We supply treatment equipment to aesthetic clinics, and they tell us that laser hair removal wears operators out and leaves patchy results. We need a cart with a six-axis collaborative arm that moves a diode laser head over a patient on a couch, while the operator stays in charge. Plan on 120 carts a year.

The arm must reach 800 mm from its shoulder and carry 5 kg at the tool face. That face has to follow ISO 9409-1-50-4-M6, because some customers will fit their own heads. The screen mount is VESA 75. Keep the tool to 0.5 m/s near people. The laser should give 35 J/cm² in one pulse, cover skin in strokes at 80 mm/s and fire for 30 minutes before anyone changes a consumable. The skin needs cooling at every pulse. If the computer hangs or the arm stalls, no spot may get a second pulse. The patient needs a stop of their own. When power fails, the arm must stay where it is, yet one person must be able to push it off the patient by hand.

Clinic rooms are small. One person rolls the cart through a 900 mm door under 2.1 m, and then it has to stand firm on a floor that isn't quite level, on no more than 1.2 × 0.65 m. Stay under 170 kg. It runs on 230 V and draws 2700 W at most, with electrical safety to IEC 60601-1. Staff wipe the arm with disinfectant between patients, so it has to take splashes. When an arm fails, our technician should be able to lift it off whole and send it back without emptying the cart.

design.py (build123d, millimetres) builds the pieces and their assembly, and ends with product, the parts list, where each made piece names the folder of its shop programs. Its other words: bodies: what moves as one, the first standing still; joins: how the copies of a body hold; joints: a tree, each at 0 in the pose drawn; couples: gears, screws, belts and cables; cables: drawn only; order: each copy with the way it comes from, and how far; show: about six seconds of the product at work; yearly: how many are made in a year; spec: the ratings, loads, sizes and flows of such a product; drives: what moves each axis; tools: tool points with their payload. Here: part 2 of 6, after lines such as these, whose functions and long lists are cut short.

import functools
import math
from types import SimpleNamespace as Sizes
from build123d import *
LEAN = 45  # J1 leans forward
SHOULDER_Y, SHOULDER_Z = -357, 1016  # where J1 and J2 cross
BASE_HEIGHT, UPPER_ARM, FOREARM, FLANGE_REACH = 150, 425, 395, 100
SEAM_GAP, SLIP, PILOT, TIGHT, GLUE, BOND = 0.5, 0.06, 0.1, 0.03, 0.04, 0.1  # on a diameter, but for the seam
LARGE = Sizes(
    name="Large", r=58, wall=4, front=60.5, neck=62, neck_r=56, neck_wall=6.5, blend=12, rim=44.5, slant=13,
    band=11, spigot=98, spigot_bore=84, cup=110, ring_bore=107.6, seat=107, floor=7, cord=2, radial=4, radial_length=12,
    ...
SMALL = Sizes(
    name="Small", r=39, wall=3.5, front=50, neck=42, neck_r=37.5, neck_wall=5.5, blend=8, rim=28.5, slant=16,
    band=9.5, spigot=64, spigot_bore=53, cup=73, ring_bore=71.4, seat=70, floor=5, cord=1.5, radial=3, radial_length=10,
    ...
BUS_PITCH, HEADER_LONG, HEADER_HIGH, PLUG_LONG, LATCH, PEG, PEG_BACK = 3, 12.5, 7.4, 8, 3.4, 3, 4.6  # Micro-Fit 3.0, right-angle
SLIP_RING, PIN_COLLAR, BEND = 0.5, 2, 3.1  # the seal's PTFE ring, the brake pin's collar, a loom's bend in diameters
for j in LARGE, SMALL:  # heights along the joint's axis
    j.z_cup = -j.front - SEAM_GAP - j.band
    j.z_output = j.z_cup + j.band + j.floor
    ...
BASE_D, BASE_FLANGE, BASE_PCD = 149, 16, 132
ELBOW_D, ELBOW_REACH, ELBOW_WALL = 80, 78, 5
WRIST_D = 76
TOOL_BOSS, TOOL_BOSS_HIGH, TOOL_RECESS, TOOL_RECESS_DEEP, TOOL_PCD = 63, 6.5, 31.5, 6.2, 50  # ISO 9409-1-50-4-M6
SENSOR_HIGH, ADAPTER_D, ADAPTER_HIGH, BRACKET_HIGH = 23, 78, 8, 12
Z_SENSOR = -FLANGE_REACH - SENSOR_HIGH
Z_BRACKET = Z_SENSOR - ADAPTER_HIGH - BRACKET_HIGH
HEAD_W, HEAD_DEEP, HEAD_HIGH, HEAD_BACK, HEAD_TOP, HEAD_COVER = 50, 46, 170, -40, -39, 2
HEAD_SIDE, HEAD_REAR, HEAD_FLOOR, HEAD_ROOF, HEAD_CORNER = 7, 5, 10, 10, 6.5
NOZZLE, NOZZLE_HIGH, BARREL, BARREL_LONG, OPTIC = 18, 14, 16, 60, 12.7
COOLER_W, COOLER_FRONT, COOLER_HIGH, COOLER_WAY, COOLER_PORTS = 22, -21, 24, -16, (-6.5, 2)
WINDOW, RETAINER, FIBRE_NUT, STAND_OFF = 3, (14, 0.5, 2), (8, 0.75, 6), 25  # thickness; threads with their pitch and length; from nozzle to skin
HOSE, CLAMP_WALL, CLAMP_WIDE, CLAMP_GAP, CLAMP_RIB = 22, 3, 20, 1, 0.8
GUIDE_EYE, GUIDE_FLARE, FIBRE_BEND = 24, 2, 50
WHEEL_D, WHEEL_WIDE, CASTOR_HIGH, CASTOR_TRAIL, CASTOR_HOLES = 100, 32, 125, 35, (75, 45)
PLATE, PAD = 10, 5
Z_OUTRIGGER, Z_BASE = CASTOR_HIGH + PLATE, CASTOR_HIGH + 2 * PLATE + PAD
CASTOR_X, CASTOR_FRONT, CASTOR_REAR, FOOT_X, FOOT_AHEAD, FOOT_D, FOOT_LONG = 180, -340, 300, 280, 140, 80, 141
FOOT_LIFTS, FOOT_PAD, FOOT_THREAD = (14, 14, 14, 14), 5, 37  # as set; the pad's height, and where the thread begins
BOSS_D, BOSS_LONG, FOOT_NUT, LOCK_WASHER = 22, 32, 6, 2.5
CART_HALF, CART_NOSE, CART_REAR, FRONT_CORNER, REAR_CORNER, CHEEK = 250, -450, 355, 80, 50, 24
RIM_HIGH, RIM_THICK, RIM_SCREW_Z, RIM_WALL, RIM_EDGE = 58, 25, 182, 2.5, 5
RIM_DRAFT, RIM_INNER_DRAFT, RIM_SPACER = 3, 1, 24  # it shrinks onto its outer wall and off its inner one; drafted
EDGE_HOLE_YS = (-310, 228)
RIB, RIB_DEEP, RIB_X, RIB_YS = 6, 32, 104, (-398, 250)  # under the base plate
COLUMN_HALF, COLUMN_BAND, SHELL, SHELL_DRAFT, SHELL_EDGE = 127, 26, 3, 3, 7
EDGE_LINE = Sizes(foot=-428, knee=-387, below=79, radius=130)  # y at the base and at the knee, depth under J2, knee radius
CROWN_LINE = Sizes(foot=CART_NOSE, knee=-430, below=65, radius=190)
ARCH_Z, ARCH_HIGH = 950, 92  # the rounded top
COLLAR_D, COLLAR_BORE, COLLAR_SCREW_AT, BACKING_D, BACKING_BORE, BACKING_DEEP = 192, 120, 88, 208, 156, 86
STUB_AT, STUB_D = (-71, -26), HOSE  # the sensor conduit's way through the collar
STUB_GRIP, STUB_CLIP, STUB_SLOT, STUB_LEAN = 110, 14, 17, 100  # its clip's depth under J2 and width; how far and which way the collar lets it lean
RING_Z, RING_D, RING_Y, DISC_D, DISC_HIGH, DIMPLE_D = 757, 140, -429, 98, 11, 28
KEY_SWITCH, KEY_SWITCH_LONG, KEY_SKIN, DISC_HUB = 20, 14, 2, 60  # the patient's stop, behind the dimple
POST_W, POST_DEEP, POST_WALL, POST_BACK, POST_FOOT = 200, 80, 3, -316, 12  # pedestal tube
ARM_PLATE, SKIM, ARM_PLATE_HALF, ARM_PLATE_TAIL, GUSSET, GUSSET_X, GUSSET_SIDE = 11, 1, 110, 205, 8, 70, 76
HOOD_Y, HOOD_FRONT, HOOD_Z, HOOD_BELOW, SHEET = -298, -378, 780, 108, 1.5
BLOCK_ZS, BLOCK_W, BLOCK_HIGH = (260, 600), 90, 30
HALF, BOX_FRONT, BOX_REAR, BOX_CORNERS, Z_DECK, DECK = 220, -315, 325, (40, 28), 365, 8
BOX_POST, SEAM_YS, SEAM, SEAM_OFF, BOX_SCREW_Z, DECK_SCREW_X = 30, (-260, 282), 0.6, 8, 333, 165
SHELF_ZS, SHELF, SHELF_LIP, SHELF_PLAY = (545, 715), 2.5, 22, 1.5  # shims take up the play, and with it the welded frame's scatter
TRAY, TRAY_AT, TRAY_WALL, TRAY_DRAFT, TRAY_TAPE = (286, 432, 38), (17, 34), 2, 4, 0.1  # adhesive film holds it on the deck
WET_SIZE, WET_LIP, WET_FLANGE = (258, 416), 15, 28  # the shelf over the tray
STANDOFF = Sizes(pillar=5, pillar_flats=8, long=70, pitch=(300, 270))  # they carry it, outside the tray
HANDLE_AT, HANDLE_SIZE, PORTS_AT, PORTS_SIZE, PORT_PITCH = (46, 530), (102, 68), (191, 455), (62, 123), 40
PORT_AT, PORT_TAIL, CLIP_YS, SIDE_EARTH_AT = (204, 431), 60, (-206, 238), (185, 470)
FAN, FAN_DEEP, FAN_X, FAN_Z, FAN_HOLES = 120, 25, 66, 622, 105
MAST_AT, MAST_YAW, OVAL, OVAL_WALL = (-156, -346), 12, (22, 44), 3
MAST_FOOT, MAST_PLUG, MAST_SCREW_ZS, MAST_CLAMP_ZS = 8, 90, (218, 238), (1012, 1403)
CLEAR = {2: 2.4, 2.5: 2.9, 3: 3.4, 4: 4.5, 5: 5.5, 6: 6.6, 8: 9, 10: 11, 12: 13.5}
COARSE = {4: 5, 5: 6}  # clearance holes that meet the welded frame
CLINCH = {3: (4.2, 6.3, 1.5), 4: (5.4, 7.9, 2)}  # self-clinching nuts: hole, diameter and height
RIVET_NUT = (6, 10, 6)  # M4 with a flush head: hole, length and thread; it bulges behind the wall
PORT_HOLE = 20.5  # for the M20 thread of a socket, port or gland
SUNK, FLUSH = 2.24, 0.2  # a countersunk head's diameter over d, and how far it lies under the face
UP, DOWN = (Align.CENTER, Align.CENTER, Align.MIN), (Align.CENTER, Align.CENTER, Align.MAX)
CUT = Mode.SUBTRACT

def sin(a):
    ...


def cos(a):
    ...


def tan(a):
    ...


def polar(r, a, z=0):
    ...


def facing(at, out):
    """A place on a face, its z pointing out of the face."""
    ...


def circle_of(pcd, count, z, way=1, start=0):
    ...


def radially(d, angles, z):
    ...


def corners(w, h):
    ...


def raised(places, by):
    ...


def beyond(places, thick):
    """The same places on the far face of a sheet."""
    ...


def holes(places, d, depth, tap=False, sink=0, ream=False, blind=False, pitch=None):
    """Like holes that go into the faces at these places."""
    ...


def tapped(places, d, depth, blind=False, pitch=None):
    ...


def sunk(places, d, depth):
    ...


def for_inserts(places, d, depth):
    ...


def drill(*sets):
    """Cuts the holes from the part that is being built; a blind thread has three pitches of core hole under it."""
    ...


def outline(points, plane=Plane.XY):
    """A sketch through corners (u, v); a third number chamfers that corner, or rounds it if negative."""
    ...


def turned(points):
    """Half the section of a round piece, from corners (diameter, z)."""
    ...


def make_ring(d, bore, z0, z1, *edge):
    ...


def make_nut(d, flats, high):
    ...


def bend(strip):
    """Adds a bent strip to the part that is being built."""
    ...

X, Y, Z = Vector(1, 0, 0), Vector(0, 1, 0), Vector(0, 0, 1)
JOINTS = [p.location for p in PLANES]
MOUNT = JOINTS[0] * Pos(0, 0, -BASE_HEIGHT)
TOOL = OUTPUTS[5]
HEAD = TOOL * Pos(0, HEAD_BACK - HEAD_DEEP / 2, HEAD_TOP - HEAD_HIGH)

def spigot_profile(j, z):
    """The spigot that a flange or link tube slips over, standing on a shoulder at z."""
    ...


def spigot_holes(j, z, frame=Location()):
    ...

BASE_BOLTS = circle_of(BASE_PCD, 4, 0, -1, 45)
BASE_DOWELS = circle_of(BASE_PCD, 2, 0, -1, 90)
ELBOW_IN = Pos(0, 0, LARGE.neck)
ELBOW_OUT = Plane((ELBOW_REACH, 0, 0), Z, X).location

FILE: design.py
ELBOW_HOLES = [spigot_holes(LARGE, 0, ELBOW_IN), spigot_holes(SMALL, 0, ELBOW_OUT)]


def elbow_body(wall=0):
    """Round sections that turn through 90 degrees from J3's ring to the forearm."""
    sections = []
    for k in range(9):
        a, t = 90 * k / 8, k / 8
        r = LARGE.neck_r + (ELBOW_D / 2 - LARGE.neck_r) * t * t * (3 - 2 * t) - wall
        at = Vector((ELBOW_REACH - 6) * (1 - cos(a)), 0, (LARGE.neck - 2) * (1 - sin(a)))
        sections.append(Wire.make_circle(r, Plane(at, (-cos(a), 0, -sin(a)), (-sin(a), 0, cos(a)))))
    return Solid.make_loft(sections)


def elbow_room(beyond=2):
    with BuildPart() as room:
        add(elbow_body(ELBOW_WALL))
        split(bisect_by=Plane.XY.offset(LARGE.neck - 7), keep=Keep.BOTTOM)
        add(ELBOW_IN * make_ring(LARGE.spigot_bore, 0, -9, LARGE.band + beyond))
        add(ELBOW_OUT * make_ring(SMALL.spigot_bore, 0, -9, SMALL.band + beyond))
    return room.part


def make_elbow():
    with BuildPart() as elbow:
        add(elbow_body())
        for j, frame, d, long in (LARGE, ELBOW_IN, 2 * LARGE.neck_r, 2), (SMALL, ELBOW_OUT, ELBOW_D, 6):
            revolve(frame * turned([(j.spigot_bore, -long), (d, -long), (d, 0), *spigot_profile(j, 0)]), Axis(frame))
        add(elbow_room(), mode=CUT)
        drill(*ELBOW_HOLES)
    return elbow.part


# ================================================================ tool flange, force sensor and laser head
TOOL_BOLTS = circle_of(TOOL_PCD, 4, -FLANGE_REACH, -1, 45)
TOOL_DOWEL = circle_of(TOOL_PCD, 1, -FLANGE_REACH, -1, 90)
TOOL_PORT = radially(WRIST_D, [135], -73)  # M8 circular socket
TOOL_HOLES = [tapped(TOOL_BOLTS, 6, 9, blind=True), holes(TOOL_DOWEL, 6, TOOL_RECESS_DEEP, ream=True, blind=True),
              spigot_holes(SMALL, SMALL.z_cup), tapped(TOOL_PORT, 8, 13, pitch=1)]
BRACKET_BOLTS = circle_of(TOOL_PCD, 4, Z_BRACKET, -1)
HEAD_DOWEL = circle_of(TOOL_PCD, 1, Z_SENSOR, -1, -22.5)  # through sensor, adapter and bracket: the head fits one way only
HEAD_BOLTS = [facing((x, HEAD_BACK, Z_BRACKET + BRACKET_HIGH / 2), -Y) for x in (-12, 12)]


def make_tool_flange():
    j, face = SMALL, -FLANGE_REACH
    with BuildPart() as flange:
        revolve(turned([(0, face + TOOL_RECESS_DEEP), (TOOL_RECESS, face + TOOL_RECESS_DEEP), (TOOL_RECESS, face, 1), (TOOL_BOSS - 0.02, face, 1),
                        (TOOL_BOSS - 0.02, face + TOOL_BOSS_HIGH), (WRIST_D, face + TOOL_BOSS_HIGH, 0.5), (WRIST_D, j.z_cup), *spigot_profile(j, j.z_cup),
                        (j.spigot_bore, face + 16), (0, face + 16)]), Axis.Z)
        drill(*TOOL_HOLES)
    return flange.part


def make_tool_port():
    with BuildPart() as port:
        revolve(turned([(0, -12), (8, -12), (8, 0), (10, 0), (10, 2), (8, 2), (8, 2.5), (10, 2.5), (10, 8, 0.5), (0, 8)]), Axis.Z)  # with its cap on
    return port.part


def make_tool_converter():
    with BuildPart() as converter:
        with Locations(Pos(0, 0, 16 - FLANGE_REACH) * Rot(0, 0, 45)):
            Box(25.4, 25.4, 10, align=UP)
            Box(SMALL.header - 2.8, HEADER_HIGH, 10 + PLUG_LONG, align=UP)  # the loom's plug
    return converter.part


def make_force_sensor():
    top = -FLANGE_REACH
    with BuildPart() as sensor:
        revolve(turned([(0, Z_SENSOR + 3), (TOOL_RECESS, Z_SENSOR + 3), (TOOL_RECESS, Z_SENSOR), (WRIST_D, Z_SENSOR, 0.5), (WRIST_D, top + TOOL_BOSS_HIGH - 0.3, 0.5),
                        (TOOL_BOSS, top + TOOL_BOSS_HIGH - 0.3, 0.5), (TOOL_BOSS, top), (0, top)]), Axis.Z)
        drill(holes(raised(TOOL_BOLTS, SENSOR_HIGH), 11, SENSOR_HIGH - 9), holes(raised(TOOL_BOLTS, SENSOR_HIGH), CLEAR[6], SENSOR_HIGH + 1),
              holes(raised(BRACKET_BOLTS, Z_BRACKET - Z_SENSOR), 5, 12), holes(raised(TOOL_DOWEL, 7), 6.02, 7.2), holes(HEAD_DOWEL, 4.02, 7))
    return sensor.part


ADAPTER_HOLES = [holes(raised(BRACKET_BOLTS, -BRACKET_HIGH), CLEAR[5], ADAPTER_HIGH + 0.5), holes(raised(HEAD_DOWEL, ADAPTER_HIGH), 4, ADAPTER_HIGH + 0.5, ream=True)]
BRACKET_HOLES = [holes(BRACKET_BOLTS, CLEAR[5], BRACKET_HIGH + 0.5), tapped(HEAD_BOLTS, 5, 10, blind=True),
                 holes(raised(HEAD_DOWEL, ADAPTER_HIGH + BRACKET_HIGH), 4.02, BRACKET_HIGH + 0.5, ream=True)]


def make_adapter():
    z0 = Z_SENSOR - ADAPTER_HIGH
    with BuildPart() as adapter:
        revolve(turned([(20, z0 - 2.5), (TOOL_RECESS - PILOT, z0 - 2.5, 0.4), (TOOL_RECESS - PILOT, z0), (ADAPTER_D, z0, 0.5), (ADAPTER_D, Z_SENSOR, 0.5),
                        (TOOL_RECESS - PILOT, Z_SENSOR), (TOOL_RECESS - PILOT, Z_SENSOR + 2.5, 0.4), (20, Z_SENSOR + 2.5)]), Axis.Z)
        drill(*ADAPTER_HOLES)
    return adapter.part


def make_head_bracket():
    with BuildPart() as bracket:
        with BuildSketch(Plane.XY.offset(Z_BRACKET)):
            with Locations((0, (HEAD_BACK + WRIST_D / 2) / 2)):
                Rectangle(WRIST_D - 8, WRIST_D / 2 - HEAD_BACK)
        extrude(amount=BRACKET_HIGH)
        fillet(bracket.edges().filter_by(Axis.Z).group_by(Axis.Y)[-1], 30)
        fillet(bracket.edges().filter_by(Axis.Z).group_by(Axis.Y)[0], 9)
        with Locations((0, 0, Z_BRACKET)):
            Cylinder(TOOL_RECESS / 2, BRACKET_HIGH, align=UP, mode=CUT)
        drill(*BRACKET_HOLES)
    return bracket.part


# the head's origin is where the beam leaves its floor
COVER_SCREWS = [facing((s * x, -HEAD_DEEP / 2, z), -Y) for x, z in ((21.5, HEAD_HIGH - 21), (14, 5)) for s in (-1, 1)]
HEAD_MOUNTS = raised([HEAD.inverse() * TOOL * at for at in HEAD_BOLTS], HEAD_REAR)
NOZZLE_LOCK = [facing((0, HEAD_DEEP / 2, HEAD_FLOOR / 2), Y)]
RANGERS, SPRAY = [facing((12.5, 12, 0), -Z), facing((-14.5, -8, 0), -Z)], [facing((-12.5, 12, 0), -Z)]
HEAD_HOLES = [tapped(COVER_SCREWS, 3, 6, blind=True), holes(HEAD_MOUNTS, CLEAR[5], HEAD_REAR + 0.5), tapped(NOZZLE_LOCK, 4, (HEAD_DEEP - BARREL) / 2 + 1),
              tapped(RANGERS + SPRAY, 6, HEAD_FLOOR + HEAD_CORNER), holes([facing((0, 0, 0), -Z)], BARREL, HEAD_FLOOR + 0.5, ream=True),
              tapped([Pos(0, 0, HEAD_HIGH)], 20, HEAD_ROOF + 0.5, pitch=1.5)]


def make_head_case():
    with BuildPart() as case:
        Box(HEAD_W, HEAD_DEEP, HEAD_HIGH, align=UP)
        with BuildSketch(Plane.XZ.offset(HEAD_DEEP / 2)):
            with Locations((0, (HEAD_HIGH + HEAD_FLOOR - HEAD_ROOF) / 2)):
                RectangleRounded(HEAD_W - 2 * HEAD_SIDE, HEAD_HIGH - HEAD_FLOOR - HEAD_ROOF, HEAD_CORNER)
        extrude(amount=HEAD_REAR - HEAD_DEEP, mode=CUT)
        drill(*HEAD_HOLES)
    return case.part


def make_head_cover():
    with BuildPart() as cover:
        with BuildSketch():
            with Locations((0, HEAD_HIGH / 2)):
                RectangleRounded(HEAD_W, HEAD_HIGH, 1)
            with Locations(*[(at.position.X, at.position.Z) for at in COVER_SCREWS]):
                Circle(CLEAR[3] / 2, mode=CUT)
        extrude(amount=HEAD_COVER)
    return cover.part


Z_WINDOW = RETAINER[2] - NOZZLE_HIGH
NOZZLE_HOLES = [tapped([facing((0, 0, -NOZZLE_HIGH), -Z)], RETAINER[0], RETAINER[2] + 1.5 * RETAINER[1], blind=True, pitch=RETAINER[1])]


def make_nozzle(threaded=True):
    seat = OPTIC + PILOT
    with BuildPart() as nozzle:
        Box(NOZZLE, NOZZLE, NOZZLE_HIGH, align=DOWN)
        revolve(turned([(0, 0), (BARREL - SLIP, 0), (BARREL - SLIP, BARREL_LONG, 0.4), (0, BARREL_LONG)]), Axis.Z)
        revolve(turned([(0, -NOZZLE_HIGH), (seat, -NOZZLE_HIGH), (seat, Z_WINDOW + WINDOW), (10.5, Z_WINDOW + WINDOW), (10.5, BARREL_LONG - 12),
                        (OPTIC + GLUE, BARREL_LONG - 12), (OPTIC + GLUE, BARREL_LONG), (0, BARREL_LONG)]), Axis.Z, mode=CUT)
        if threaded:
            drill(*NOZZLE_HOLES)
    return nozzle.part


# The nozzle doesn't touch the skin. Chilled water runs through a block on its barrel: the 1% of 450 W that the coated optics keep warms the tip by 9 K.
# A set screw clamps the block on heat paste; with it and the nozzle's own screw eased, the optics slide out downward.
Z_COOLER = HEAD_FLOOR + COOLER_HIGH
COOLER_BARBS, COOLER_PROBE = [Pos(x, COOLER_WAY, Z_COOLER) for x in COOLER_PORTS], [Pos(7.5, -9, Z_COOLER)]
COOLER_PLUG, COOLER_LOCK = [facing((COOLER_W / 2, COOLER_WAY, HEAD_FLOOR + 12), X)], [facing((0, COOLER_FRONT, HEAD_FLOOR + 4), -Y)]
COOLER_HOLES = [holes([Pos(0, 0, Z_COOLER)], BARREL, COOLER_HIGH + 0.5, ream=True), holes(COOLER_BARBS, 4.2, COOLER_HIGH - 10.5, blind=True), tapped(COOLER_BARBS, 5, 6, blind=True),
                holes(COOLER_PLUG, 4.2, COOLER_W / 2 - COOLER_PORTS[0], blind=True), tapped(COOLER_PLUG, 5, 6.5, blind=True), tapped(COOLER_PROBE, 3, 6, blind=True),
                tapped(COOLER_LOCK, 4, 1 - COOLER_FRONT - BARREL / 2)]


def make_nozzle_cooler():
    r = COOLER_W / 2
    with BuildPart() as cooler:
        with BuildSketch(Plane.XY.offset(HEAD_FLOOR)):
            Circle(r)
            add(outline([(-r, 0), (-r, COOLER_FRONT, -1), (r, COOLER_FRONT, -1), (r, 0)]))
        extrude(amount=COOLER_HIGH)
        drill(*COOLER_HOLES)
    return cooler.part


def make_stud(d, flats, nose, long):
    """A coupling with its plug, or a probe: thread, hexagon and nose."""
    with BuildPart() as stud:
        revolve(turned([(0, -4), (d, -4, 0.3), (d, 0), (nose, 0), (nose, long, 0.3), (0, long)]), Axis.Z)
        add(make_nut(nose, flats, 3))
    return stud.part


def make_window():
    return make_ring(OPTIC, 0, Z_WINDOW, Z_WINDOW + WINDOW, 0.3)


def make_window_ring():
    """Unscrews from below, and the window drops out."""
    with BuildPart() as ring:
        add(make_ring(RETAINER[0], 11, -NOZZLE_HIGH, Z_WINDOW))
        with Locations((0, 0, -NOZZLE_HIGH)):
            Box(2 * RETAINER[0], 1, 0.8, align=UP, mode=CUT)  # for the key
    return ring.part


def make_lens():
    return make_ring(OPTIC, 0, BARREL_LONG - 12, BARREL_LONG - 8.5, 0.3)


Z_FIBRE, FIBRE_PLUG, COUPLING, RANGER_LONG = BARREL_LONG + 40, 22, 22, 35


def make_collimator():
    z, (d, _, long) = BARREL_LONG, FIBRE_NUT
    with BuildPart() as collimator:
        revolve(turned([(0, z - 8), (OPTIC, z - 8, 0.4), (OPTIC, z), (15, z), (15, Z_FIBRE, 1), (d, Z_FIBRE), (d, Z_FIBRE + long, 0.4), (0, Z_FIBRE + long)]), Axis.Z)
    return collimator.part


def make_fibre_plug():
    d, _, long = FIBRE_NUT
    with BuildPart() as plug:
        revolve(turned([(0, long), (d, long), (d, 1), (11, 1, 0.4), (11, long + 3, 0.4), (7, long + 3), (5, FIBRE_PLUG), (0, FIBRE_PLUG)]), Axis.Z)
    return plug.part


def make_ranger():
    with BuildPart() as ranger:
        revolve(turned([(0, -RANGER_LONG), (6, -RANGER_LONG), (6, 0), (8, 0), (8, 1), (0, 1)]), Axis.Z)
    return ranger.part


# The skin is cooled by cryogen: before each pulse the valve sprays the spot for 25 ms. At 1.5 g/s that is 37 mg, whose boiling takes 7 J, against the 3 to 5 J
# that the epidermis keeps of a pulse. At nine pulses a second a canister of 800 g lasts 40 minutes.
def make_spray_valve():
    knee = Vector(0, 0, NOZZLE_HIGH - 3)
    spot = (SPRAY[0].inverse() * Pos(0, 0, -NOZZLE_HIGH - STAND_OFF)).position
    with BuildPart() as valve:
        add(make_ranger())
        Cylinder(1, knee.Z + 0.4, align=UP)
        with BuildSketch(Plane(knee, z_dir=spot - knee)):  # the jet's tip is aimed at the spot
            Circle(0.7)
        extrude(amount=3)
    return valve.part


HEAD_SOCKET, HEAD_SOCKET_AT = (20, 8, 18), Pos(0, HEAD_DEEP / 2 - HEAD_REAR - 4, 120)


def make_head_socket():
    """The head's own leads end here, and the hose's lead is plugged in."""
    with BuildPart() as socket:
        Box(*HEAD_SOCKET[:2], HEAD_SOCKET[2] / 2, align=UP)
        Cylinder(3.5, HEAD_SOCKET[2], align=UP)
    return socket.part


def make_gland(guard=0):
    """Conduit gland, M20 x 1.5, with a spring guard of that length."""
    with BuildPart() as gland:
        revolve(turned([(14, -10), (20, -10), (20, 0), (30, 0), (30, 12), (34, 14), (34, 24), (27, 35), (HOSE + 1, 35), (HOSE + 1, 8), (14, 8)]), Axis.Z)
        with BuildSketch():
            RegularPolygon(15.5, 6, major_radius=False)
            Circle(10, mode=CUT)
        extrude(amount=7)
        if guard:  # close coils
            coils = [(d, 35 + 6 * k + dz) for k in range(guard // 6) for d, dz in ((24.5, 0), (24.5, 2.4), (28, 3.3), (28, 5.1))]
            revolve(turned([*coils, (24.5, 35 + guard), (HOSE + 1, 35 + guard), (HOSE + 1, 35)]), Axis.Z)
    return gland.part


LEAD_CLIP = Pos(0, -SMALL.r - 4, 14)  # under J5's housing


def make_lead_clip():
    """The sensor's lead slides through it."""
    with BuildPart() as clip:
        with Locations(LEAD_CLIP * Pos(0, 2)):
            Box(14, 14, 16)
        with Locations(LEAD_CLIP):
            Cylinder(3, 16, mode=CUT)
        Cylinder(SMALL.r, SMALL.front * 2, mode=CUT)
    return clip.part


def clamp_layout(w, h, eye):
    """Along x from the tube's middle: the hose's axis, and the two screws."""
    return w / 2 + 9 + eye / 2, (w / 2 + 4.5, -w / 2 - 4.5)


def make_clamp_half(w, h, eye):
    """One of two like halves round a tube of w by h and the hose beside it; an eye wider than the hose only guides it."""
    (hose, screws), half_wide = clamp_layout(w, h, eye), CLAMP_WIDE / 2
    with BuildPart() as half:
        with BuildSketch():
            RectangleRounded(w + 2 * CLAMP_WALL, h + 2 * CLAMP_WALL, w / 2 + CLAMP_WALL - 0.01)
            with Locations((hose, 0)):
                Circle(eye / 2 + CLAMP_WALL + GUIDE_FLARE / 2 * (eye > HOSE))
            with Locations(((hose + screws[1] - 4.5) / 2, 0)):
                Rectangle(hose - screws[1] + 4.5, 12)
            with Locations((screws[0], 0)):
                Rectangle(16, min(h, 38))
            SlotOverall(h, w, rotation=90, mode=CUT) if h > w else Circle(w / 2, mode=CUT)
            with Locations((hose, 0)):
                Circle(HOSE / 2, mode=CUT)
        extrude(amount=half_wide, both=True)
        if eye > HOSE:  # smooth, and flared both ways
            with BuildSketch(Plane.XZ.shift_origin((hose, 0, 0))):
                with BuildLine():
                    flare = ThreePointArc((eye / 2 + GUIDE_FLARE, -half_wide), (eye / 2, 0), (eye / 2 + GUIDE_FLARE, half_wide))
                    Polyline(flare @ 1, (0, half_wide), (0, -half_wide), flare @ 0)
                make_face()
            revolve(axis=Axis((hose, 0, 0), Z), mode=CUT)
        else:
            with Locations((hose, 0)):
                add(make_ring(HOSE + 1, HOSE - 2 * CLAMP_RIB, -CLAMP_RIB, CLAMP_RIB))  # sits in a groove of the hose
        split(bisect_by=Plane.XZ.offset(-CLAMP_GAP / 2), keep=Keep.BOTTOM)
        with BuildSketch(*[Plane((x, 6, 0), z_dir=Y) for x in screws]):  # pockets for a head or a nut
            RegularPolygon(5.8 / 2, 6, major_radius=False)
        extrude(amount=34, mode=CUT)
        drill(holes([facing((x, 40, 0), Y) for x in screws], CLEAR[3], 40))
    return half.part


# ================================================================ column
def slope_z(y, below):
    """The height at y of the plane square to J1 that lies so far under J2."""
    return SHOULDER_Z + (y - SHOULDER_Y) * tan(LEAN) - below / cos(LEAN)


def line_y(line, z, inward=0):
    """Where a line of the shell, straight, round at the knee and then square to J1, passes the height z."""
    knee_z = slope_z(line.knee, line.below)
    a0, a1 = math.degrees(math.atan2(line.knee - line.foot, knee_z - Z_BASE)), 90 - LEAN
    run = line.radius * tan((a1 - a0) / 2)
    cy, cz, r = line.knee - run * sin(a0) + line.radius * cos(a0), knee_z - run * cos(a0) - line.radius * sin(a0), line.radius - inward
    a = min(max(math.degrees(math.asin(min(max((z - cz) / r, -1), 1))), a0), a1)
    return cy - r * cos(a) + (z - cz - r * sin(a)) * tan(a)


SHELL_ROWS = [Z_BASE - 40, 230, 350, 470, 580, 670, 730, *range(770, 951, 20), 980, 1020, 1070]


def crown(x, z):
    """A point of the shell's crowned front."""
    mid = line_y(CROWN_LINE, z)
    return Vector(x, mid + (line_y(EDGE_LINE, z) - mid) * (x / COLUMN_HALF) ** 2, z)


@functools.cache
def crown_body(inward=0):
    """All that lies behind the shell's crowned front, or behind a face so far inside it."""
    inner = lambda x, z: crown(x, z) + (crown(x, z + 1) - crown(x, z - 1)).cross(crown(x + 1, z) - crown(x - 1, z)).normalized() * inward
    points = [[inner(x, z) for x in range(-150, 151, 30)] for z in range(Z_BASE - 40, SHELL_ROWS[-1] + 1, 20)]
    return Solid.extrude(Face.make_surface_from_array_of_points(points, tol=0.02, min_deg=3, max_deg=3), Y * 420)


def shell_outline():
    """Points (x, y, z) along the shell's trimmed rear edge, each with the way outward in x and z."""
    side = [(COLUMN_HALF, z, 1, 0) for z in SHELL_ROWS if z < ARCH_Z]
    side += [(COLUMN_HALF * cos(a), ARCH_Z + ARCH_HIGH * sin(a), ARCH_HIGH * cos(a), COLUMN_HALF * sin(a)) for a in range(0, 90, 10)]
    whole = [*side, (0, ARCH_Z + ARCH_HIGH, 0, 1), *[(-x, z, -u, v) for x, z, u, v in side[::-1]]]
    return [(Vector(x, line_y(EDGE_LINE, z, COLUMN_BAND), z), Vector(u, 0, v).normalized()) for x, z, u, v in whole]


def shell_sides(inward=0):
    """All that lies between the shell's drafted sides, or so far inside them."""
    ends = []
    for y in CART_NOSE - 10, -150:
        points = [Vector(p.X, y, p.Z) + out * ((y - p.Y) * tan(SHELL_DRAFT) - inward) for p, out in shell_outline()]
        steps = [0]
        for (p, _), (q, _) in zip(shell_outline(), shell_outline()[1:]):
            steps.append(steps[-1] + math.hypot(q.X - p.X, q.Z - p.Z))
        ends.append(Wire([Edge.make_spline(points, parameters=steps), Edge.make_line(points[-1], points[0])]))
    return Solid.make_loft(ends, ruled=True)


def shell_body(inward=0, edge=SHELL_EDGE):
    with BuildPart() as body:
        add(shell_sides(inward))
        add(crown_body(inward), mode=Mode.INTERSECT)
        split(bisect_by=Plane.XY.offset(Z_BASE - 20), keep=Keep.TOP)
        fillet(body.edges().sort_by(SortBy.LENGTH)[-2:].sort_by(lambda e: e.bounding_box().min.Y)[0], edge - inward)
    return body.part


def rear_edge(deeper=0):
    """Foot, knee and top (y, z) of the shell's rear edge, and the knee's radius."""
    inward, low, high = COLUMN_BAND + deeper, SHELL_ROWS[0], SHELL_ROWS[-1]
    foot, top = line_y(EDGE_LINE, low, inward), line_y(EDGE_LINE, high, inward)
    slant = (line_y(EDGE_LINE, low + 100, inward) - foot) / 100
    z = (top - foot - high / tan(LEAN) + low * slant) / (slant - 1 / tan(LEAN))
    return [(foot, low), (foot + (z - low) * slant, z), (top, high)], EDGE_LINE.radius - inward


def behind_shell(deeper=0):
    """All that lies behind the shell's rear edge."""
    (foot, knee, top), radius = rear_edge(deeper)
    with BuildPart() as behind:
        extrude(outline([foot, (*knee, -radius), top, (-100, top[1]), (-100, foot[1])], Plane.YZ), COLUMN_HALF + 30, both=True)
    return behind.part


RING_AT = Plane((0, RING_Y, RING_Z), X, -Y).location


def make_column_shell():
    with BuildPart() as shell:
        add(shell_body())
        add(shell_body(SHELL), mode=CUT)
        add(behind_shell(), mode=CUT)
        split(bisect_by=Plane.XY.offset(Z_BASE + SEAM_GAP), keep=Keep.TOP)
        add(JOINTS[0] * make_ring(COLLAR_D + 0.6, 0, -BACKING_DEEP - 5, 0), mode=CUT)
        add(RING_AT * make_ring(RING_D + 0.6, 0, -30, 30), mode=CUT)
    return shell.part


def shell_depth(x):
    """How far under J2 the shell's top lies, x from its middle."""
    return CROWN_LINE.below + (EDGE_LINE.below - CROWN_LINE.below) * (x / COLUMN_HALF) ** 2


COLLAR_SCREWS = [Pos(polar(COLLAR_SCREW_AT, a, -shell_depth(COLLAR_SCREW_AT * cos(a)) - 0.3)) for a in (210, 330, 30, 150)]
BACKING_INSERTS = raised(COLLAR_SCREWS, -SHELL - 0.8)


def under_shell(frame, inward):
    return frame.inverse() * crown_body(inward)


def stub_way(d, long):
    """The conduit's slot, seen along J1."""
    with BuildSketch(Plane.XY.offset(-LARGE.neck_r)) as way:
        with Locations(Vector(STUB_AT) + polar(long / 2, STUB_LEAN)):
            SlotCenterToCenter(long, d, rotation=STUB_LEAN)
    return way.sketch

def make_collar_half(side):
    with BuildPart() as collar:
        add(make_ring(COLLAR_D, COLLAR_BORE, -BACKING_DEEP, -LARGE.neck_r))
        split(bisect_by=Plane.XZ.offset(-side * SEAM / 2), keep=Keep.BOTTOM if side > 0 else Keep.TOP)
        add(under_shell(JOINTS[0], 0), mode=Mode.INTERSECT)
        add(under_shell(JOINTS[0], SHELL), mode=CUT)
        extrude(stub_way(STUB_D + 1, STUB_SLOT), -40, mode=CUT)
        drill(sunk(COLLAR_SCREWS, 3, 6), holes(raised(COLLAR_SCREWS, 3), SUNK * 3 + 2 * FLUSH + 0.1, 3))
    return collar.part


def make_collar_backing():
    with BuildPart() as backing:
        add(make_ring(BACKING_D, BACKING_BORE, -BACKING_DEEP, -LARGE.neck_r))
        add(under_shell(JOINTS[0], SHELL + 0.03), mode=Mode.INTERSECT)
        add(JOINTS[0].inverse() * shell_sides(SHELL + 2), mode=Mode.INTERSECT)
        extrude(stub_way(STUB_D + 6, STUB_SLOT), -40, mode=CUT)  # the conduit's clip passes too when the arm is lifted out
        drill(*for_inserts(BACKING_INSERTS, 3, 15))
    return backing.part


RING_WALL, RING_DEEP = 3, 22
Z_KEY_SWITCH = DISC_HIGH - 1.5 - KEY_SKIN
# The disc sits on the ring's hub and shuts the switch in; one set screw, from the left, frees both from the front.
DISC_LOCK, DISC_SEAT = [facing((-DISC_D / 2, 0, 3.5), -X)], (DISC_D - DISC_HUB) / 2 + 1.5
DISC_HOLES = [tapped(DISC_LOCK, 3, (DISC_D - DISC_HUB) / 2 + 0.5)]


def make_front_ring():
    hub, top, floor, pocket = DISC_HUB - 0.3, Z_KEY_SWITCH - 0.2, Z_KEY_SWITCH - KEY_SWITCH_LONG, KEY_SWITCH + 0.3
    with BuildPart() as ring:
        add(make_ring(RING_D + 18, RING_D - 2 * RING_WALL, -RING_DEEP, 10))
        add(under_shell(RING_AT, SHELL + 0.03), mode=Mode.INTERSECT)
        revolve(turned([(12, floor - 2), (pocket + 5, floor - 2), (pocket + 5, top - RING_WALL), (hub - 10, top - RING_WALL), (hub - 10, -RING_WALL),
                        (RING_D - 2 * RING_WALL, -RING_WALL), (RING_D - 2 * RING_WALL, -RING_DEEP), (RING_D, -RING_DEEP), (RING_D, 0, -3), (hub, 0), (hub, top, 0.5),
                        (pocket, top, 0.5), (pocket, floor), (12, floor)]), Axis.Z)
        drill(holes(raised(DISC_LOCK, 3 - DISC_SEAT), 3.2, 3))
    return ring.part


def make_front_disc():
    with BuildPart() as disc:
        revolve(turned([(0, Z_KEY_SWITCH), (DISC_HUB, Z_KEY_SWITCH), (DISC_HUB, 0, 0.5), (DISC_D, 0), (DISC_D, DISC_HIGH, -4),
                        (DIMPLE_D, DISC_HIGH), (DIMPLE_D - 3, DISC_HIGH - 1.5), (0, DISC_HIGH - 1.5)]), Axis.Z)
        drill(*DISC_HOLES)
    return disc.part


def make_patient_stop():
    """Holds and senses the magnetic key that sits in the dimple during a treatment, its cord in the patient's hand."""
    back = Z_KEY_SWITCH - KEY_SWITCH_LONG
    with BuildPart() as switch:
        revolve(turned([(0, back - 8), (9, back - 8), (9, back), (KEY_SWITCH, back, 0.5), (KEY_SWITCH, Z_KEY_SWITCH, 0.5), (0, Z_KEY_SWITCH)]), Axis.Z)  # with its plug
    return switch.part


def make_patient_key():
    """Between treatments it is parked on the steel holder at the back, its cord coiled round its waist."""
    with BuildPart() as key:
        revolve(turned([(0, 0), (DIMPLE_D - 4, 0, 0.5), (DIMPLE_D - 4, 4), (14, 5), (14, 21), (DIMPLE_D, 22), (DIMPLE_D, 27, -3), (0, 27)]), Axis.Z)
    return key.part


POST_FRONT, POST_MID = POST_BACK - POST_DEEP, POST_BACK - POST_DEEP / 2
BLOCK_SCREWS = [facing((x, POST_FRONT, z), Y) for z in BLOCK_ZS for x in (-30, 30)]


def make_shell_block(k):
    with BuildPart() as block:
        with Locations((0, POST_FRONT, BLOCK_ZS[k])):
            Box(BLOCK_W, 70, BLOCK_HIGH, align=(Align.CENTER, Align.MAX, Align.CENTER))
        add(crown_body(SHELL + 0.03), mode=Mode.INTERSECT)
        drill(*for_inserts(BLOCK_SCREWS[2 * k:2 * k + 2], 4, 13))
    return block.part


PEDESTAL_EARTH = facing((0, POST_BACK, 400), Y)
PEDESTAL_HOLES = [holes(beyond(BLOCK_SCREWS, 0), COARSE[4], POST_WALL + 1), holes(raised(BLOCK_SCREWS, POST_DEEP), 12, POST_WALL + 1),
                  holes([PEDESTAL_EARTH], RIVET_NUT[0], POST_WALL + 1)]
PEDESTAL_BOLTS = [facing((x, POST_MID + y, Z_BASE), -Z) for x in (-78, -26, 26, 78) for y in (-22, 22)]
PEDESTAL_FOOT_HOLES = [tapped(PEDESTAL_BOLTS, 10, POST_FOOT + 0.5)]


def make_pedestal_tube():
    with BuildPart() as tube:
        with BuildSketch(Plane((0, POST_MID, Z_BASE + POST_FOOT))):
            RectangleRounded(POST_W, POST_DEEP, 2 * POST_WALL)
            RectangleRounded(POST_W - 2 * POST_WALL, POST_DEEP - 2 * POST_WALL, POST_WALL, mode=CUT)
        extrude(amount=SHOULDER_Z)
        split(bisect_by=Plane(MOUNT).offset(-ARM_PLATE), keep=Keep.BOTTOM)
        drill(*PEDESTAL_HOLES)
    return tube.part


def make_pedestal_foot():
    with BuildPart() as foot:
        with BuildSketch(Plane((0, POST_MID - 4, Z_BASE))):
            RectangleRounded(POST_W + 16, POST_DEEP + 8, 5)
        extrude(amount=POST_FOOT)
        drill(*PEDESTAL_FOOT_HOLES)
    return foot.part


HOOD_SCREWS = [facing((s * ARM_PLATE_HALF, v, -ARM_PLATE / 2), X * s) for s in (-1, 1) for v in (-150, -100)]
# The arm is bolted from above: with the collar off, it unbolts and lifts out through the shell, and is unplugged from its socket in the plate.
ARM_PLATE_HOLES = [tapped(beyond(BASE_BOLTS, 0), 8, ARM_PLATE + 0.5), holes(beyond(BASE_DOWELS, 0), 6, 7, ream=True, blind=True),
                   tapped(HOOD_SCREWS, 4, 10, blind=True)]
LEAD_WAY = (-88, -75)  # where the leads of the sensor and the patient's stop pass the arm plate
SEAT_EDGE, PLATE_VENTS = -86, [(-60, -160), (60, -160)]  # where the skimmed seat ends; holes that vent the tube


def make_arm_plate(skimmed=True):
    """The arm's seat is skimmed flat after welding."""
    r = BASE_D / 2 + 0.5
    with BuildPart() as plate:
        with BuildSketch(Plane.XY.offset(SKIM)):
            Circle(r)
            add(outline([(-ARM_PLATE_HALF, -ARM_PLATE_TAIL, -3), (ARM_PLATE_HALF, -ARM_PLATE_TAIL, -3), (ARM_PLATE_HALF, -80, -20), (r * cos(20), r * sin(20)),
                         (-r * cos(20), r * sin(20)), (-ARM_PLATE_HALF, -80, -20)]))
            Circle(PORT_HOLE / 2, mode=CUT)
            with Locations(LEAD_WAY):
                Circle(7, mode=CUT)
            with Locations(*PLATE_VENTS):
                Circle(CLEAR[8] / 2, mode=CUT)
        extrude(amount=-ARM_PLATE - SKIM)
        if skimmed:
            with Locations((0, SEAT_EDGE)):
                Box(3 * ARM_PLATE_HALF, 2 * BASE_D, SKIM, align=(Align.CENTER, Align.MIN, Align.MIN), mode=CUT)
        drill(*ARM_PLATE_HOLES)
    return plate.part


SOCKET_EXIT = Vector(BEND * LARGE.cable, 0, 13)


def make_socket():
    """A bulkhead socket, M20 x 1.5, and its angled plug as one"""
    with BuildPart() as socket:
        revolve(turned([(0, -16), (20, -16, 0.5), (20, 0), (26, 0), (26, 3), (22, 3), (22, 22, 2), (0, 22)]), Axis.Z)
        with BuildSketch(Plane(SOCKET_EXIT, z_dir=-X)):
            Circle(6)
        extrude(amount=SOCKET_EXIT.X)
    return socket.part


def make_gusset():
    z, tip = slope_z(POST_BACK, BASE_HEIGHT + ARM_PLATE), POST_BACK + GUSSET_SIDE
    with BuildPart() as gusset:
        extrude(outline([(POST_BACK, z - 120), (POST_BACK + 10, z - 120), (tip + 7, z + GUSSET_SIDE - 7), (tip, z + GUSSET_SIDE), (POST_BACK, z)], Plane.YZ), GUSSET / 2, both=True)
    return gusset.part


HOOD_R = ARM_PLATE_HALF + SHEET
HOOD = Sizes(start=(-HOOD_R, HOOD_FRONT), heading=90, steps=[HOOD_Y - HOOD_FRONT, (180, HOOD_R), HOOD_Y - HOOD_FRONT], thick=SHEET, z0=HOOD_Z, z1=SHOULDER_Z + 60)
HOOD_HOLES = holes([MOUNT * at for at in raised(HOOD_SCREWS, SHEET)], CLEAR[4], SHEET + 0.2)


def hood_edge(r):
    """The hood's slanted top edge, carried square through the sheet to the radius r."""
    at = lambda a, y=0: Vector(r * cos(a), HOOD_Y + r * sin(a) + y, slope_z(HOOD_Y + HOOD_R * sin(a) + y, HOOD_BELOW))
    leg = HOOD_FRONT - HOOD_Y - 1
    return [Edge.make_line(at(0, leg), at(0)), Edge.make_spline([at(a) for a in range(0, 181, 5)], parameters=list(range(37))), Edge.make_line(at(180), at(180, leg))]


def make_hood():
    with BuildPart() as hood:
        bend(HOOD)
        for inner, outer in zip(hood_edge(HOOD_R - 5), hood_edge(HOOD_R + 5)):
            add(Solid.extrude(Face.make_surface_from_curves(inner, outer), Z * 300), mode=CUT)
        drill(HOOD_HOLES)
    return hood.part


# ================================================================ units under the covers
def unit(size, at, screws=2, turn=0):
    """A bought case with an ear in front and behind."""
    w, deep, _ = size
    ears = corners(w - 20, deep + 14)
    return Sizes(size=size, at=Pos(at) * Rot(0, 0, turn), screws=[Pos(x, y, SHEET) for x, y in (ears if screws == 4 else ears[::3])])


TRANSFORMER, ARM_SUPPLY, CONTROLLER = unit((170, 170, 85), (0, 190, Z_BASE), 4), unit((127, 250, 63), (-110, -90, Z_BASE)), unit((180, 245, 50), (75, -90, Z_BASE))
Z_WET = Z_DECK + STANDOFF.long + SHELF - WET_LIP  # the whole water circuit lies above the drain port
TANK, PUMP, FILTER = unit((110, 180, 105), (86, -66, Z_WET)), unit((70, 120, 70), (-7, -65, Z_WET)), unit((60, 130, 60), (-75, -65, Z_WET))
LASER, CHILLER = unit((200, 170, 70), (-5, 142, Z_WET), 4), unit((262, 225, 150), (0, 127.5, SHELF_ZS[0]), 4)
WET_UNITS, LEAK_AT, SHROUD, BARB_LONG = [TANK, PUMP, FILTER, LASER], Pos(40, -150, Z_DECK + TRAY_TAPE + TRAY_WALL), 18, 22
SUMP = Vector(24, 66, PORT_AT[1] - PORT_PITCH / 2 - Z_WET)  # the elbow under the tank's floor, level with the drain port
DRIVER, COMPUTER = unit((140, 250, 100), (-105, 20, SHELF_ZS[1]), 4), unit((120, 150, 55), (110, -70, SHELF_ZS[1]))
LOW_SUPPLY, SAFETY = unit((60, 120, 100), (40, 120, SHELF_ZS[1])), unit((96, 90, 95), (135, 120, SHELF_ZS[1]))
CONTACTOR = unit((45, 60, 75), (-135, -180, SHELF_ZS[1]))
CRYOGEN, CANISTER, CANISTER_NECK = unit((40, 44, 30), (-158, 296, Z_DECK), turn=90), (66, 260), (11, 1, 8)  # behind the cabinet, where it is changed by hand
CABLE_WAYS, WAY_COLLAR = [(0, -205), (-155, 226)], 12  # through deck and shelves, outside the tray; on the deck a collar keeps spills out
WATER_WAYS, WAY_D = [(FILTER.at.position.X, 40), (0, 110)], 36  # the chiller's barbs stand down through its shelf, over the tray


# Protective earth: the inlet, the base plate, the rear panel, both shelves, the pedestal and both inner sides each have a lead to a screw of its own on the deck.
DECK_EARTHS, SIDE_EARTHS = [Pos(-150, 150 - 20 * k, Z_DECK) for k in range(6)], [Pos(s * 166, 40, Z_DECK) for s in (-1, 1)]
SHELF_EARTHS = [Pos(-155, 180, SHELF_ZS[0]), Pos(-105, 200, SHELF_ZS[1])]
BASE_EARTH, REAR_EARTH_AT, LUG, TOOTHED_WASHER = Pos(-140, 255, Z_BASE), (128, 400), 0.8, 0.5


def unit_screws(*units):
    return [u.at * at for u in units for at in u.screws]


def unit_threads(depth, *units):
    return tapped(raised(unit_screws(*units), -SHEET), 4, depth + 0.5)


def make_unit(u, look):
    w, deep, high = u.size
    with BuildPart() as case:
        Box(w, deep + 28, SHEET, align=UP)
        if look == "toroid":
            revolve(turned([(0, SHEET), (w - 6, SHEET), (w - 6, high, -22), (60, high), (60, high - 6), (0, high - 6)]), Axis.Z)
        elif look == "barrel":
            Box(w - 20, deep - 30, high / 2, align=UP)
            with Locations((0, 0, high - w / 2 + 4)):
                Cylinder(w / 2 - 4, deep - 10, rotation=(90, 0, 0))
        else:
            Box(w, deep, high, align=UP)
        if look == "tank":
            fillet(case.edges().filter_by(Axis.Z).filter_by(lambda e: e.length > high / 2), 12)
            with Locations(SUMP - Z * 6):
                Cylinder(6, 6 - SUMP.Z, align=UP)
            with BuildSketch(Plane(SUMP, z_dir=Y)):
                Circle(4)
            extrude(amount=12)
        if look == "holder":
            with Locations((0, 0, high)):
                Cylinder(CANISTER_NECK[0] / 2, CANISTER_NECK[2] + 2, align=DOWN, mode=CUT)
        if look == "fins":
            with Locations((0, 12, high)), GridLocations(12, 0, int(w / 12) - 1, 1):
                Box(7, deep - 24, 10, align=DOWN, mode=CUT)
        if look == "chiller":  # air comes in by the louvres; the fans reach into the shroud behind the condenser
            with Locations((0, deep / 2, FAN_Z - SHELF_ZS[0])):
                Box(2 * FAN_X + FAN + 2, 2 * SHROUD, FAN + 2, mode=CUT)
                with GridLocations(14, 0, int(w / 14) - 2, 1):
                    Box(9, 3 * deep, FAN - 10, mode=CUT)
            with Locations(*[Vector(spot) - Vector(0, u.at.position.Y) for spot in WATER_WAYS]):
                Cylinder(4, BARB_LONG, align=DOWN)
        if look == "fan":
            with Locations((0, deep / 5, high)):
                add(make_ring(0.7 * w, 0.25 * w, -4, 0), mode=CUT)
        if look in ("fins", "fan", "plain", "relay"):
            with Locations(*[(0, s * (deep / 2 - 12), high) for s in ((-1, 1) if look == "relay" else (-1,))]):
                Box(w - 16, 14, 10, align=UP)  # terminals
        drill(holes(u.screws, CLEAR[4], SHEET + 0.5))
    return case.part


def make_canister():
    """Valve down, so that it gives liquid."""
    (d, high), (neck, _, long) = CANISTER, CANISTER_NECK
    with BuildPart() as canister:
        revolve(turned([(0, -long), (neck, -long, 0.5), (neck, 0), (32, 0), (32, 4), (d, 24, -12), (d, high, 2), (0, high)]), Axis.Z)
    return canister.part


WET_BEND, WET_RISE = (90, 2 * SHELF), WET_LIP - 3 * SHELF
WET_SIDE = [WET_FLANGE - 2 * SHELF, WET_BEND, WET_RISE, (-90, -SHELF)]
WET_STRIP = Sizes(start=(-WET_SIZE[0] / 2 - WET_FLANGE, WET_LIP), heading=0, thick=SHELF, z0=-WET_SIZE[1] / 2, z1=WET_SIZE[1] / 2,
                  steps=[*WET_SIDE, WET_SIZE[0] - 2 * SHELF, *WET_SIDE[::-1]])
WET_SHELF = Pos(*TRAY_AT, Z_WET) * Rot(90, 0, 0)
STANDOFFS = [Pos(*TRAY_AT, Z_DECK) * Pos(spot) for spot in corners(*STANDOFF.pitch)]
STANDOFF_SCREWS, WET_NUTS = raised(STANDOFFS, STANDOFF.long + SHELF), raised(unit_screws(*WET_UNITS), -SHEET)
WET_WAYS = [holes([WET_SHELF.inverse() * at for at in places], d, SHELF + 0.2) for places, d in ((STANDOFF_SCREWS, CLEAR[5]), ([TANK.at * Pos(SUMP.X, SUMP.Y + 3)], 32))]
WET_HOLES = [holes([WET_SHELF.inverse() * at for at in WET_NUTS], CLINCH[4][0], SHELF + 0.5)]


def make_wet_shelf():
    """A trough: what leaks on it runs off its ends into the tray, and not along its flanges."""
    with BuildPart() as shelf:
        bend(WET_STRIP)
        drill(*WET_WAYS, *WET_HOLES)
    return shelf.part


def tray_body(inward=0, beyond=0):
    w, deep, high = TRAY
    less = high * tan(TRAY_DRAFT) + inward * (1 - tan(TRAY_DRAFT))
    with BuildPart() as body:
        with BuildSketch(Plane((*TRAY_AT, Z_DECK + inward))):
            RectangleRounded(w - 2 * less, deep - 2 * less, 10 - inward)
        extrude(amount=high - inward + beyond, taper=-TRAY_DRAFT)
        fillet(body.edges().group_by(Axis.Z)[0], 5 - inward)
    return body.part


def make_tray():
    """Under every joint of the water circuit, empty and unpierced: it holds 4 l, and the circuit 2.5."""
    with BuildPart() as tray:
        add(tray_body())
        add(tray_body(TRAY_WALL, 1), mode=CUT)
    return tray.part


def make_leak_sensor():
    with BuildPart() as sensor:
        Box(20, 36, 10, align=UP)
    return sensor.part


# ================================================================ chassis
CHEEK_Y = EDGE_LINE.foot + (CART_HALF - COLUMN_HALF) * tan(CHEEK)  # where the slanted front would meet the side
CORNER_RUN = FRONT_CORNER * tan((90 - CHEEK) / 2)
CHEEK_LONG, SIDE_LONG = (CART_HALF - COLUMN_HALF) / cos(CHEEK) - CORNER_RUN, CART_REAR - REAR_CORNER - CHEEK_Y - CORNER_RUN
RIM_SIDE = [CHEEK_LONG, (90 - CHEEK, FRONT_CORNER), SIDE_LONG, (90, REAR_CORNER)]
RIM = Sizes(start=(-COLUMN_HALF, EDGE_LINE.foot), heading=180 - CHEEK, steps=[*RIM_SIDE, 2 * (CART_HALF - REAR_CORNER), *RIM_SIDE[::-1]],
            thick=RIM_THICK, z0=Z_BASE, z1=Z_BASE + RIM_HIGH)
RIM_END = COLUMN_HALF + 0.6
RIM_SCREWS = [facing((s * CART_HALF, y, RIM_SCREW_Z), X * s) for s in (-1, 1) for y in (SEAM_YS[0] - SEAM_OFF, SEAM_YS[1] + SEAM_OFF)]
RIM_SEATS = raised(RIM_SCREWS, RIM_WALL - RIM_THICK + (RIM_SPACER / 2 + 4) * tan(RIM_INNER_DRAFT))  # the screws bear on the inner wall
RIM_HOLES = [holes(RIM_SCREWS, 8, 2 * RIM_WALL), holes(RIM_SEATS, CLEAR[4], RIM_WALL + 1)]
AXLES = [Pos(0, CASTOR_FRONT, 0), Pos(0, CASTOR_REAR, 0) * Rot(0, 0, 180)]
CASTORS = [axle * Pos(s * CASTOR_X, 0, 0) for axle in AXLES for s in (-1, 1)]
SWIVELS = [Pos(at.position) * Rot(0, 0, a) for at, a in zip(CASTORS, (0, -5, 180, 180))]
WHEELS = [at * Pos(0, CASTOR_TRAIL, WHEEL_D / 2) * Rot(0, 90, 0) for at in SWIVELS]
FEET = [axle * Pos(s * FOOT_X, -FOOT_AHEAD, 0) for axle in AXLES for s in (-1, 1)]
CASTOR_BOLTS = [at * facing((x, y, CASTOR_HIGH - 3), -Z) for at in CASTORS for x, y in corners(*CASTOR_HOLES)]
POSTS = [Pos(s * (HALF - SHEET - BOX_POST / 2), y, Z_BASE) * Rot(0, 0, a) for y, a in zip(SEAM_YS, (0, 180)) for s in (-1, 1)]
POST_LONG = Z_DECK - DECK - Z_BASE
MAST = Pos(*MAST_AT, 0) * Rot(0, 0, MAST_YAW)
MAST_BOLTS = [Pos(x, y, Z_BASE + MAST_FOOT) for x, y in corners(52, 24)]
BASE_PLATE_HOLES = [tapped(raised(CASTOR_BOLTS, -3 - PLATE - PAD), 8, PLATE + 0.5), holes(raised(PEDESTAL_BOLTS, PLATE), CLEAR[10], PLATE + 0.5),
                    sunk([at * facing((0, 0, -PLATE), -Z) for at in POSTS], 6, PLATE + 0.5), tapped([MAST * at for at in raised(MAST_BOLTS, -MAST_FOOT)], 6, PLATE + 0.5),
                    unit_threads(PLATE, TRANSFORMER, ARM_SUPPLY, CONTROLLER), tapped([BASE_EARTH], 4, PLATE + 0.5),
                    tapped([facing((s * CART_HALF, y, Z_BASE - PLATE / 2), X * s) for s in (-1, 1) for y in EDGE_HOLE_YS], 4, 8, blind=True)]
OUTRIGGER_HOLES = [tapped([facing((s * (FOOT_X + FOOT_D / 2 - 1), 16 - FOOT_AHEAD, CASTOR_HIGH + PLATE / 2), X * s) for s in (-1, 1)], 4, 8, blind=True)]
FLOOR_WINDOWS = [(-110, -90, 110, 220), (75, -90, 160, 220), (0, 190, 120, 130)]  # under the units: x, y, width, depth
FLOOR_SLOT, FLOOR_SLOTS = (160, 8), [(s * (124 + 18 * k), 150) for s in (-1, 1) for k in range(5)]  # too narrow for a finger


def make_base_plate():
    side = [(COLUMN_HALF, EDGE_LINE.foot), (CART_HALF, CHEEK_Y, -FRONT_CORNER), (CART_HALF, CART_REAR, -REAR_CORNER)]
    with BuildPart() as plate:
        with BuildSketch(Plane.XY.offset(Z_BASE)):
            with BuildLine():
                nose = ThreePointArc((-COLUMN_HALF, EDGE_LINE.foot), (0, CART_NOSE), side[0])
                Line(nose @ 1, nose @ 0)
            make_face()
            add(outline([*side, *[(-x, *rest) for x, *rest in side[::-1]]]))
            for x, y, w, deep in FLOOR_WINDOWS:
                with Locations((x, y)):
                    RectangleRounded(w, deep, 15, mode=CUT)
            with Locations(*FLOOR_SLOTS):
                SlotOverall(*FLOOR_SLOT, rotation=90, mode=CUT)
        extrude(amount=-PLATE)
        drill(*BASE_PLATE_HOLES)
    return plate.part


def make_base_rib():
    """Carries the arm's moment from the pedestal past the plate's windows."""
    (front, rear), top = RIB_YS, Z_BASE - PLATE
    with BuildPart() as rib:
        with BuildSketch():
            add(outline([(front, top), (front, top - RIB_DEEP, 20), (rear - 120, top - RIB_DEEP), (rear, top - 8), (rear, top)]))
        extrude(amount=RIB)
    return rib.part


def rim_body(inward=0, below=0):
    """The rim as a solid, or so far inside it."""
    outer = lambda z: inward + z * tan(RIM_DRAFT)
    inner = lambda z: RIM_THICK - inward - (Z_BASE + z - RIM_SCREW_Z + RIM_SPACER / 2) * tan(RIM_INNER_DRAFT)
    top, edge = RIM_HIGH - inward, inward - RIM_EDGE
    section = outline([(outer(-below), -below), (inner(-below), -below), (inner(top), top, edge), (outer(top), top, edge)]).face()
    at, heading = Vector(*RIM.start, Z_BASE), RIM.heading
    with BuildPart() as body:
        for step in RIM.steps:
            right = polar(1, heading - 90)
            face = Plane(at, right, right.cross(Z)).location * section
            if isinstance(step, tuple):
                centre, heading = at + right * step[1], heading - step[0]
                revolve(face, Axis(centre, -Z), step[0])
                at = centre + polar(step[1], heading + 90)
            else:
                extrude(face, step, dir=polar(1, heading))
                at += polar(step, heading)
    return body.part


def make_rim():
    """A formed channel, open below."""
    with BuildPart() as rim:
        add(rim_body())
        add(rim_body(RIM_WALL, 1), mode=CUT)
        split(bisect_by=Plane.XY.offset(Z_BASE + SEAM_GAP), keep=Keep.TOP)
        with Locations((0, EDGE_LINE.foot, Z_BASE)):
            Box(2 * RIM_END, 80, 3 * RIM_HIGH, mode=CUT)
        drill(*RIM_HOLES)
    return rim.part


def make_outrigger():
    tab, inner = FOOT_D / 2 - 1, CASTOR_X - 52
    side = [(inner, -62, -20), (inner, 38, -10), (CASTOR_X + 64, 38, -10), (CASTOR_X + 64, -50, -20), (FOOT_X + tab, tab - FOOT_AHEAD, -10),  # leaves a pedal that is turned out free
            (FOOT_X + tab, -FOOT_AHEAD - tab, 0.5 - tab), (FOOT_X - tab, -FOOT_AHEAD - tab, 0.5 - tab), (CASTOR_X - 14, -100, -12)]
    with BuildPart() as outrigger:
        with BuildSketch(Plane.XY.offset(CASTOR_HIGH)):
            add(outline([*side[::-1], *[(-x, *rest) for x, *rest in side]]))
            with GridLocations(2 * CASTOR_X, 0, 2, 1), Locations(*corners(*CASTOR_HOLES)):
                Circle(10 / 2, mode=CUT)
            with Locations((-FOOT_X, -FOOT_AHEAD), (FOOT_X, -FOOT_AHEAD)):
                Circle(CLEAR[12] / 2, mode=CUT)
        extrude(amount=PLATE)
        drill(*OUTRIGGER_HOLES)
    return outrigger.part


def make_castor_pad():
    with BuildPart() as pad:
        with BuildSketch(Plane.XY.offset(Z_OUTRIGGER)):
            RectangleRounded(CASTOR_HOLES[0] + 25, CASTOR_HOLES[1] + 25, 12)
            with Locations(*corners(*CASTOR_HOLES)):
                Circle(CLEAR[8] / 2, mode=CUT)
        extrude(amount=PAD)
    return pad.part


BOSS_HOLES = [tapped([Pos(0, 0, BOSS_LONG)], 12, BOSS_LONG + 0.5)]


def make_foot_boss():
    with BuildPart() as boss:
        revolve(turned([(0, 0), (BOSS_D, 0, 0.5), (BOSS_D, BOSS_LONG, 1), (0, BOSS_LONG)]), Axis.Z)
        drill(*BOSS_HOLES)
    return boss.part


def make_foot():
    with BuildPart() as foot:
        revolve(turned([(0, FOOT_PAD), (FOOT_D, FOOT_PAD), (FOOT_D, 13, -1.5), (26, 29), (12, 29), (12, FOOT_LONG, 1), (0, FOOT_LONG)]), Axis.Z)
        with BuildSketch(Plane.XY.offset(29)):
            RegularPolygon(9, 6, major_radius=False)
        extrude(amount=FOOT_THREAD - 29)
    return foot.part


def make_foot_pad():
    return make_ring(FOOT_D - 1, 0, 0, FOOT_PAD, 1)


def make_castor_plate():
    with BuildPart() as plate:
        with BuildSketch(Plane.XY.offset(CASTOR_HIGH)):
            RectangleRounded(CASTOR_HOLES[0] + 25, CASTOR_HOLES[1] + 25, 8)
            with Locations(*corners(*CASTOR_HOLES)):
                Circle(CLEAR[8] / 2, mode=CUT)
        extrude(amount=-3)
        revolve(turned([(0, 122), (66, 122), (66, 116), (14, 116), (14, 109.9), (26, 109.9), (26, 106), (0, 106)]), Axis.Z)  # race and king pin
    return plate.part


def make_castor_fork(brake):
    axle, leg = (CASTOR_TRAIL, WHEEL_D / 2), WHEEL_WIDE / 2 + 4.1
    with BuildPart() as fork:
        add(make_ring(66, 14.1, 110, 115.95))
        with BuildSketch(Plane.XY.offset(110)):
            with Locations((0, 12)):
                Rectangle(2 * leg + 6, 68)
            Circle(20, mode=CUT)
        extrude(amount=3)
        for x in -leg - 3, leg:
            extrude(outline([(-22, 111), (axle[0] - 12, axle[1] - 12, -10), (axle[0] + 14, axle[1] - 12, -11), (46, 111)], Plane.YZ.offset(x)), 3, dir=X)
        with Locations((0, *axle)):
            Cylinder(6, 2 * leg + 2, rotation=(0, 90, 0))
        for s in -1, 1:
            with BuildSketch(Plane((s * (leg + 3), *axle), z_dir=X * s)):
                RegularPolygon(7, 6, major_radius=False)
            extrude(amount=6)
        if brake:
            extrude(outline([(40, 112), (78, 110), (86, 103), (104, 108), (105, 104), (85, 97), (72, 102), (40, 104)], Plane.YZ), 16, both=True)
    return fork.part
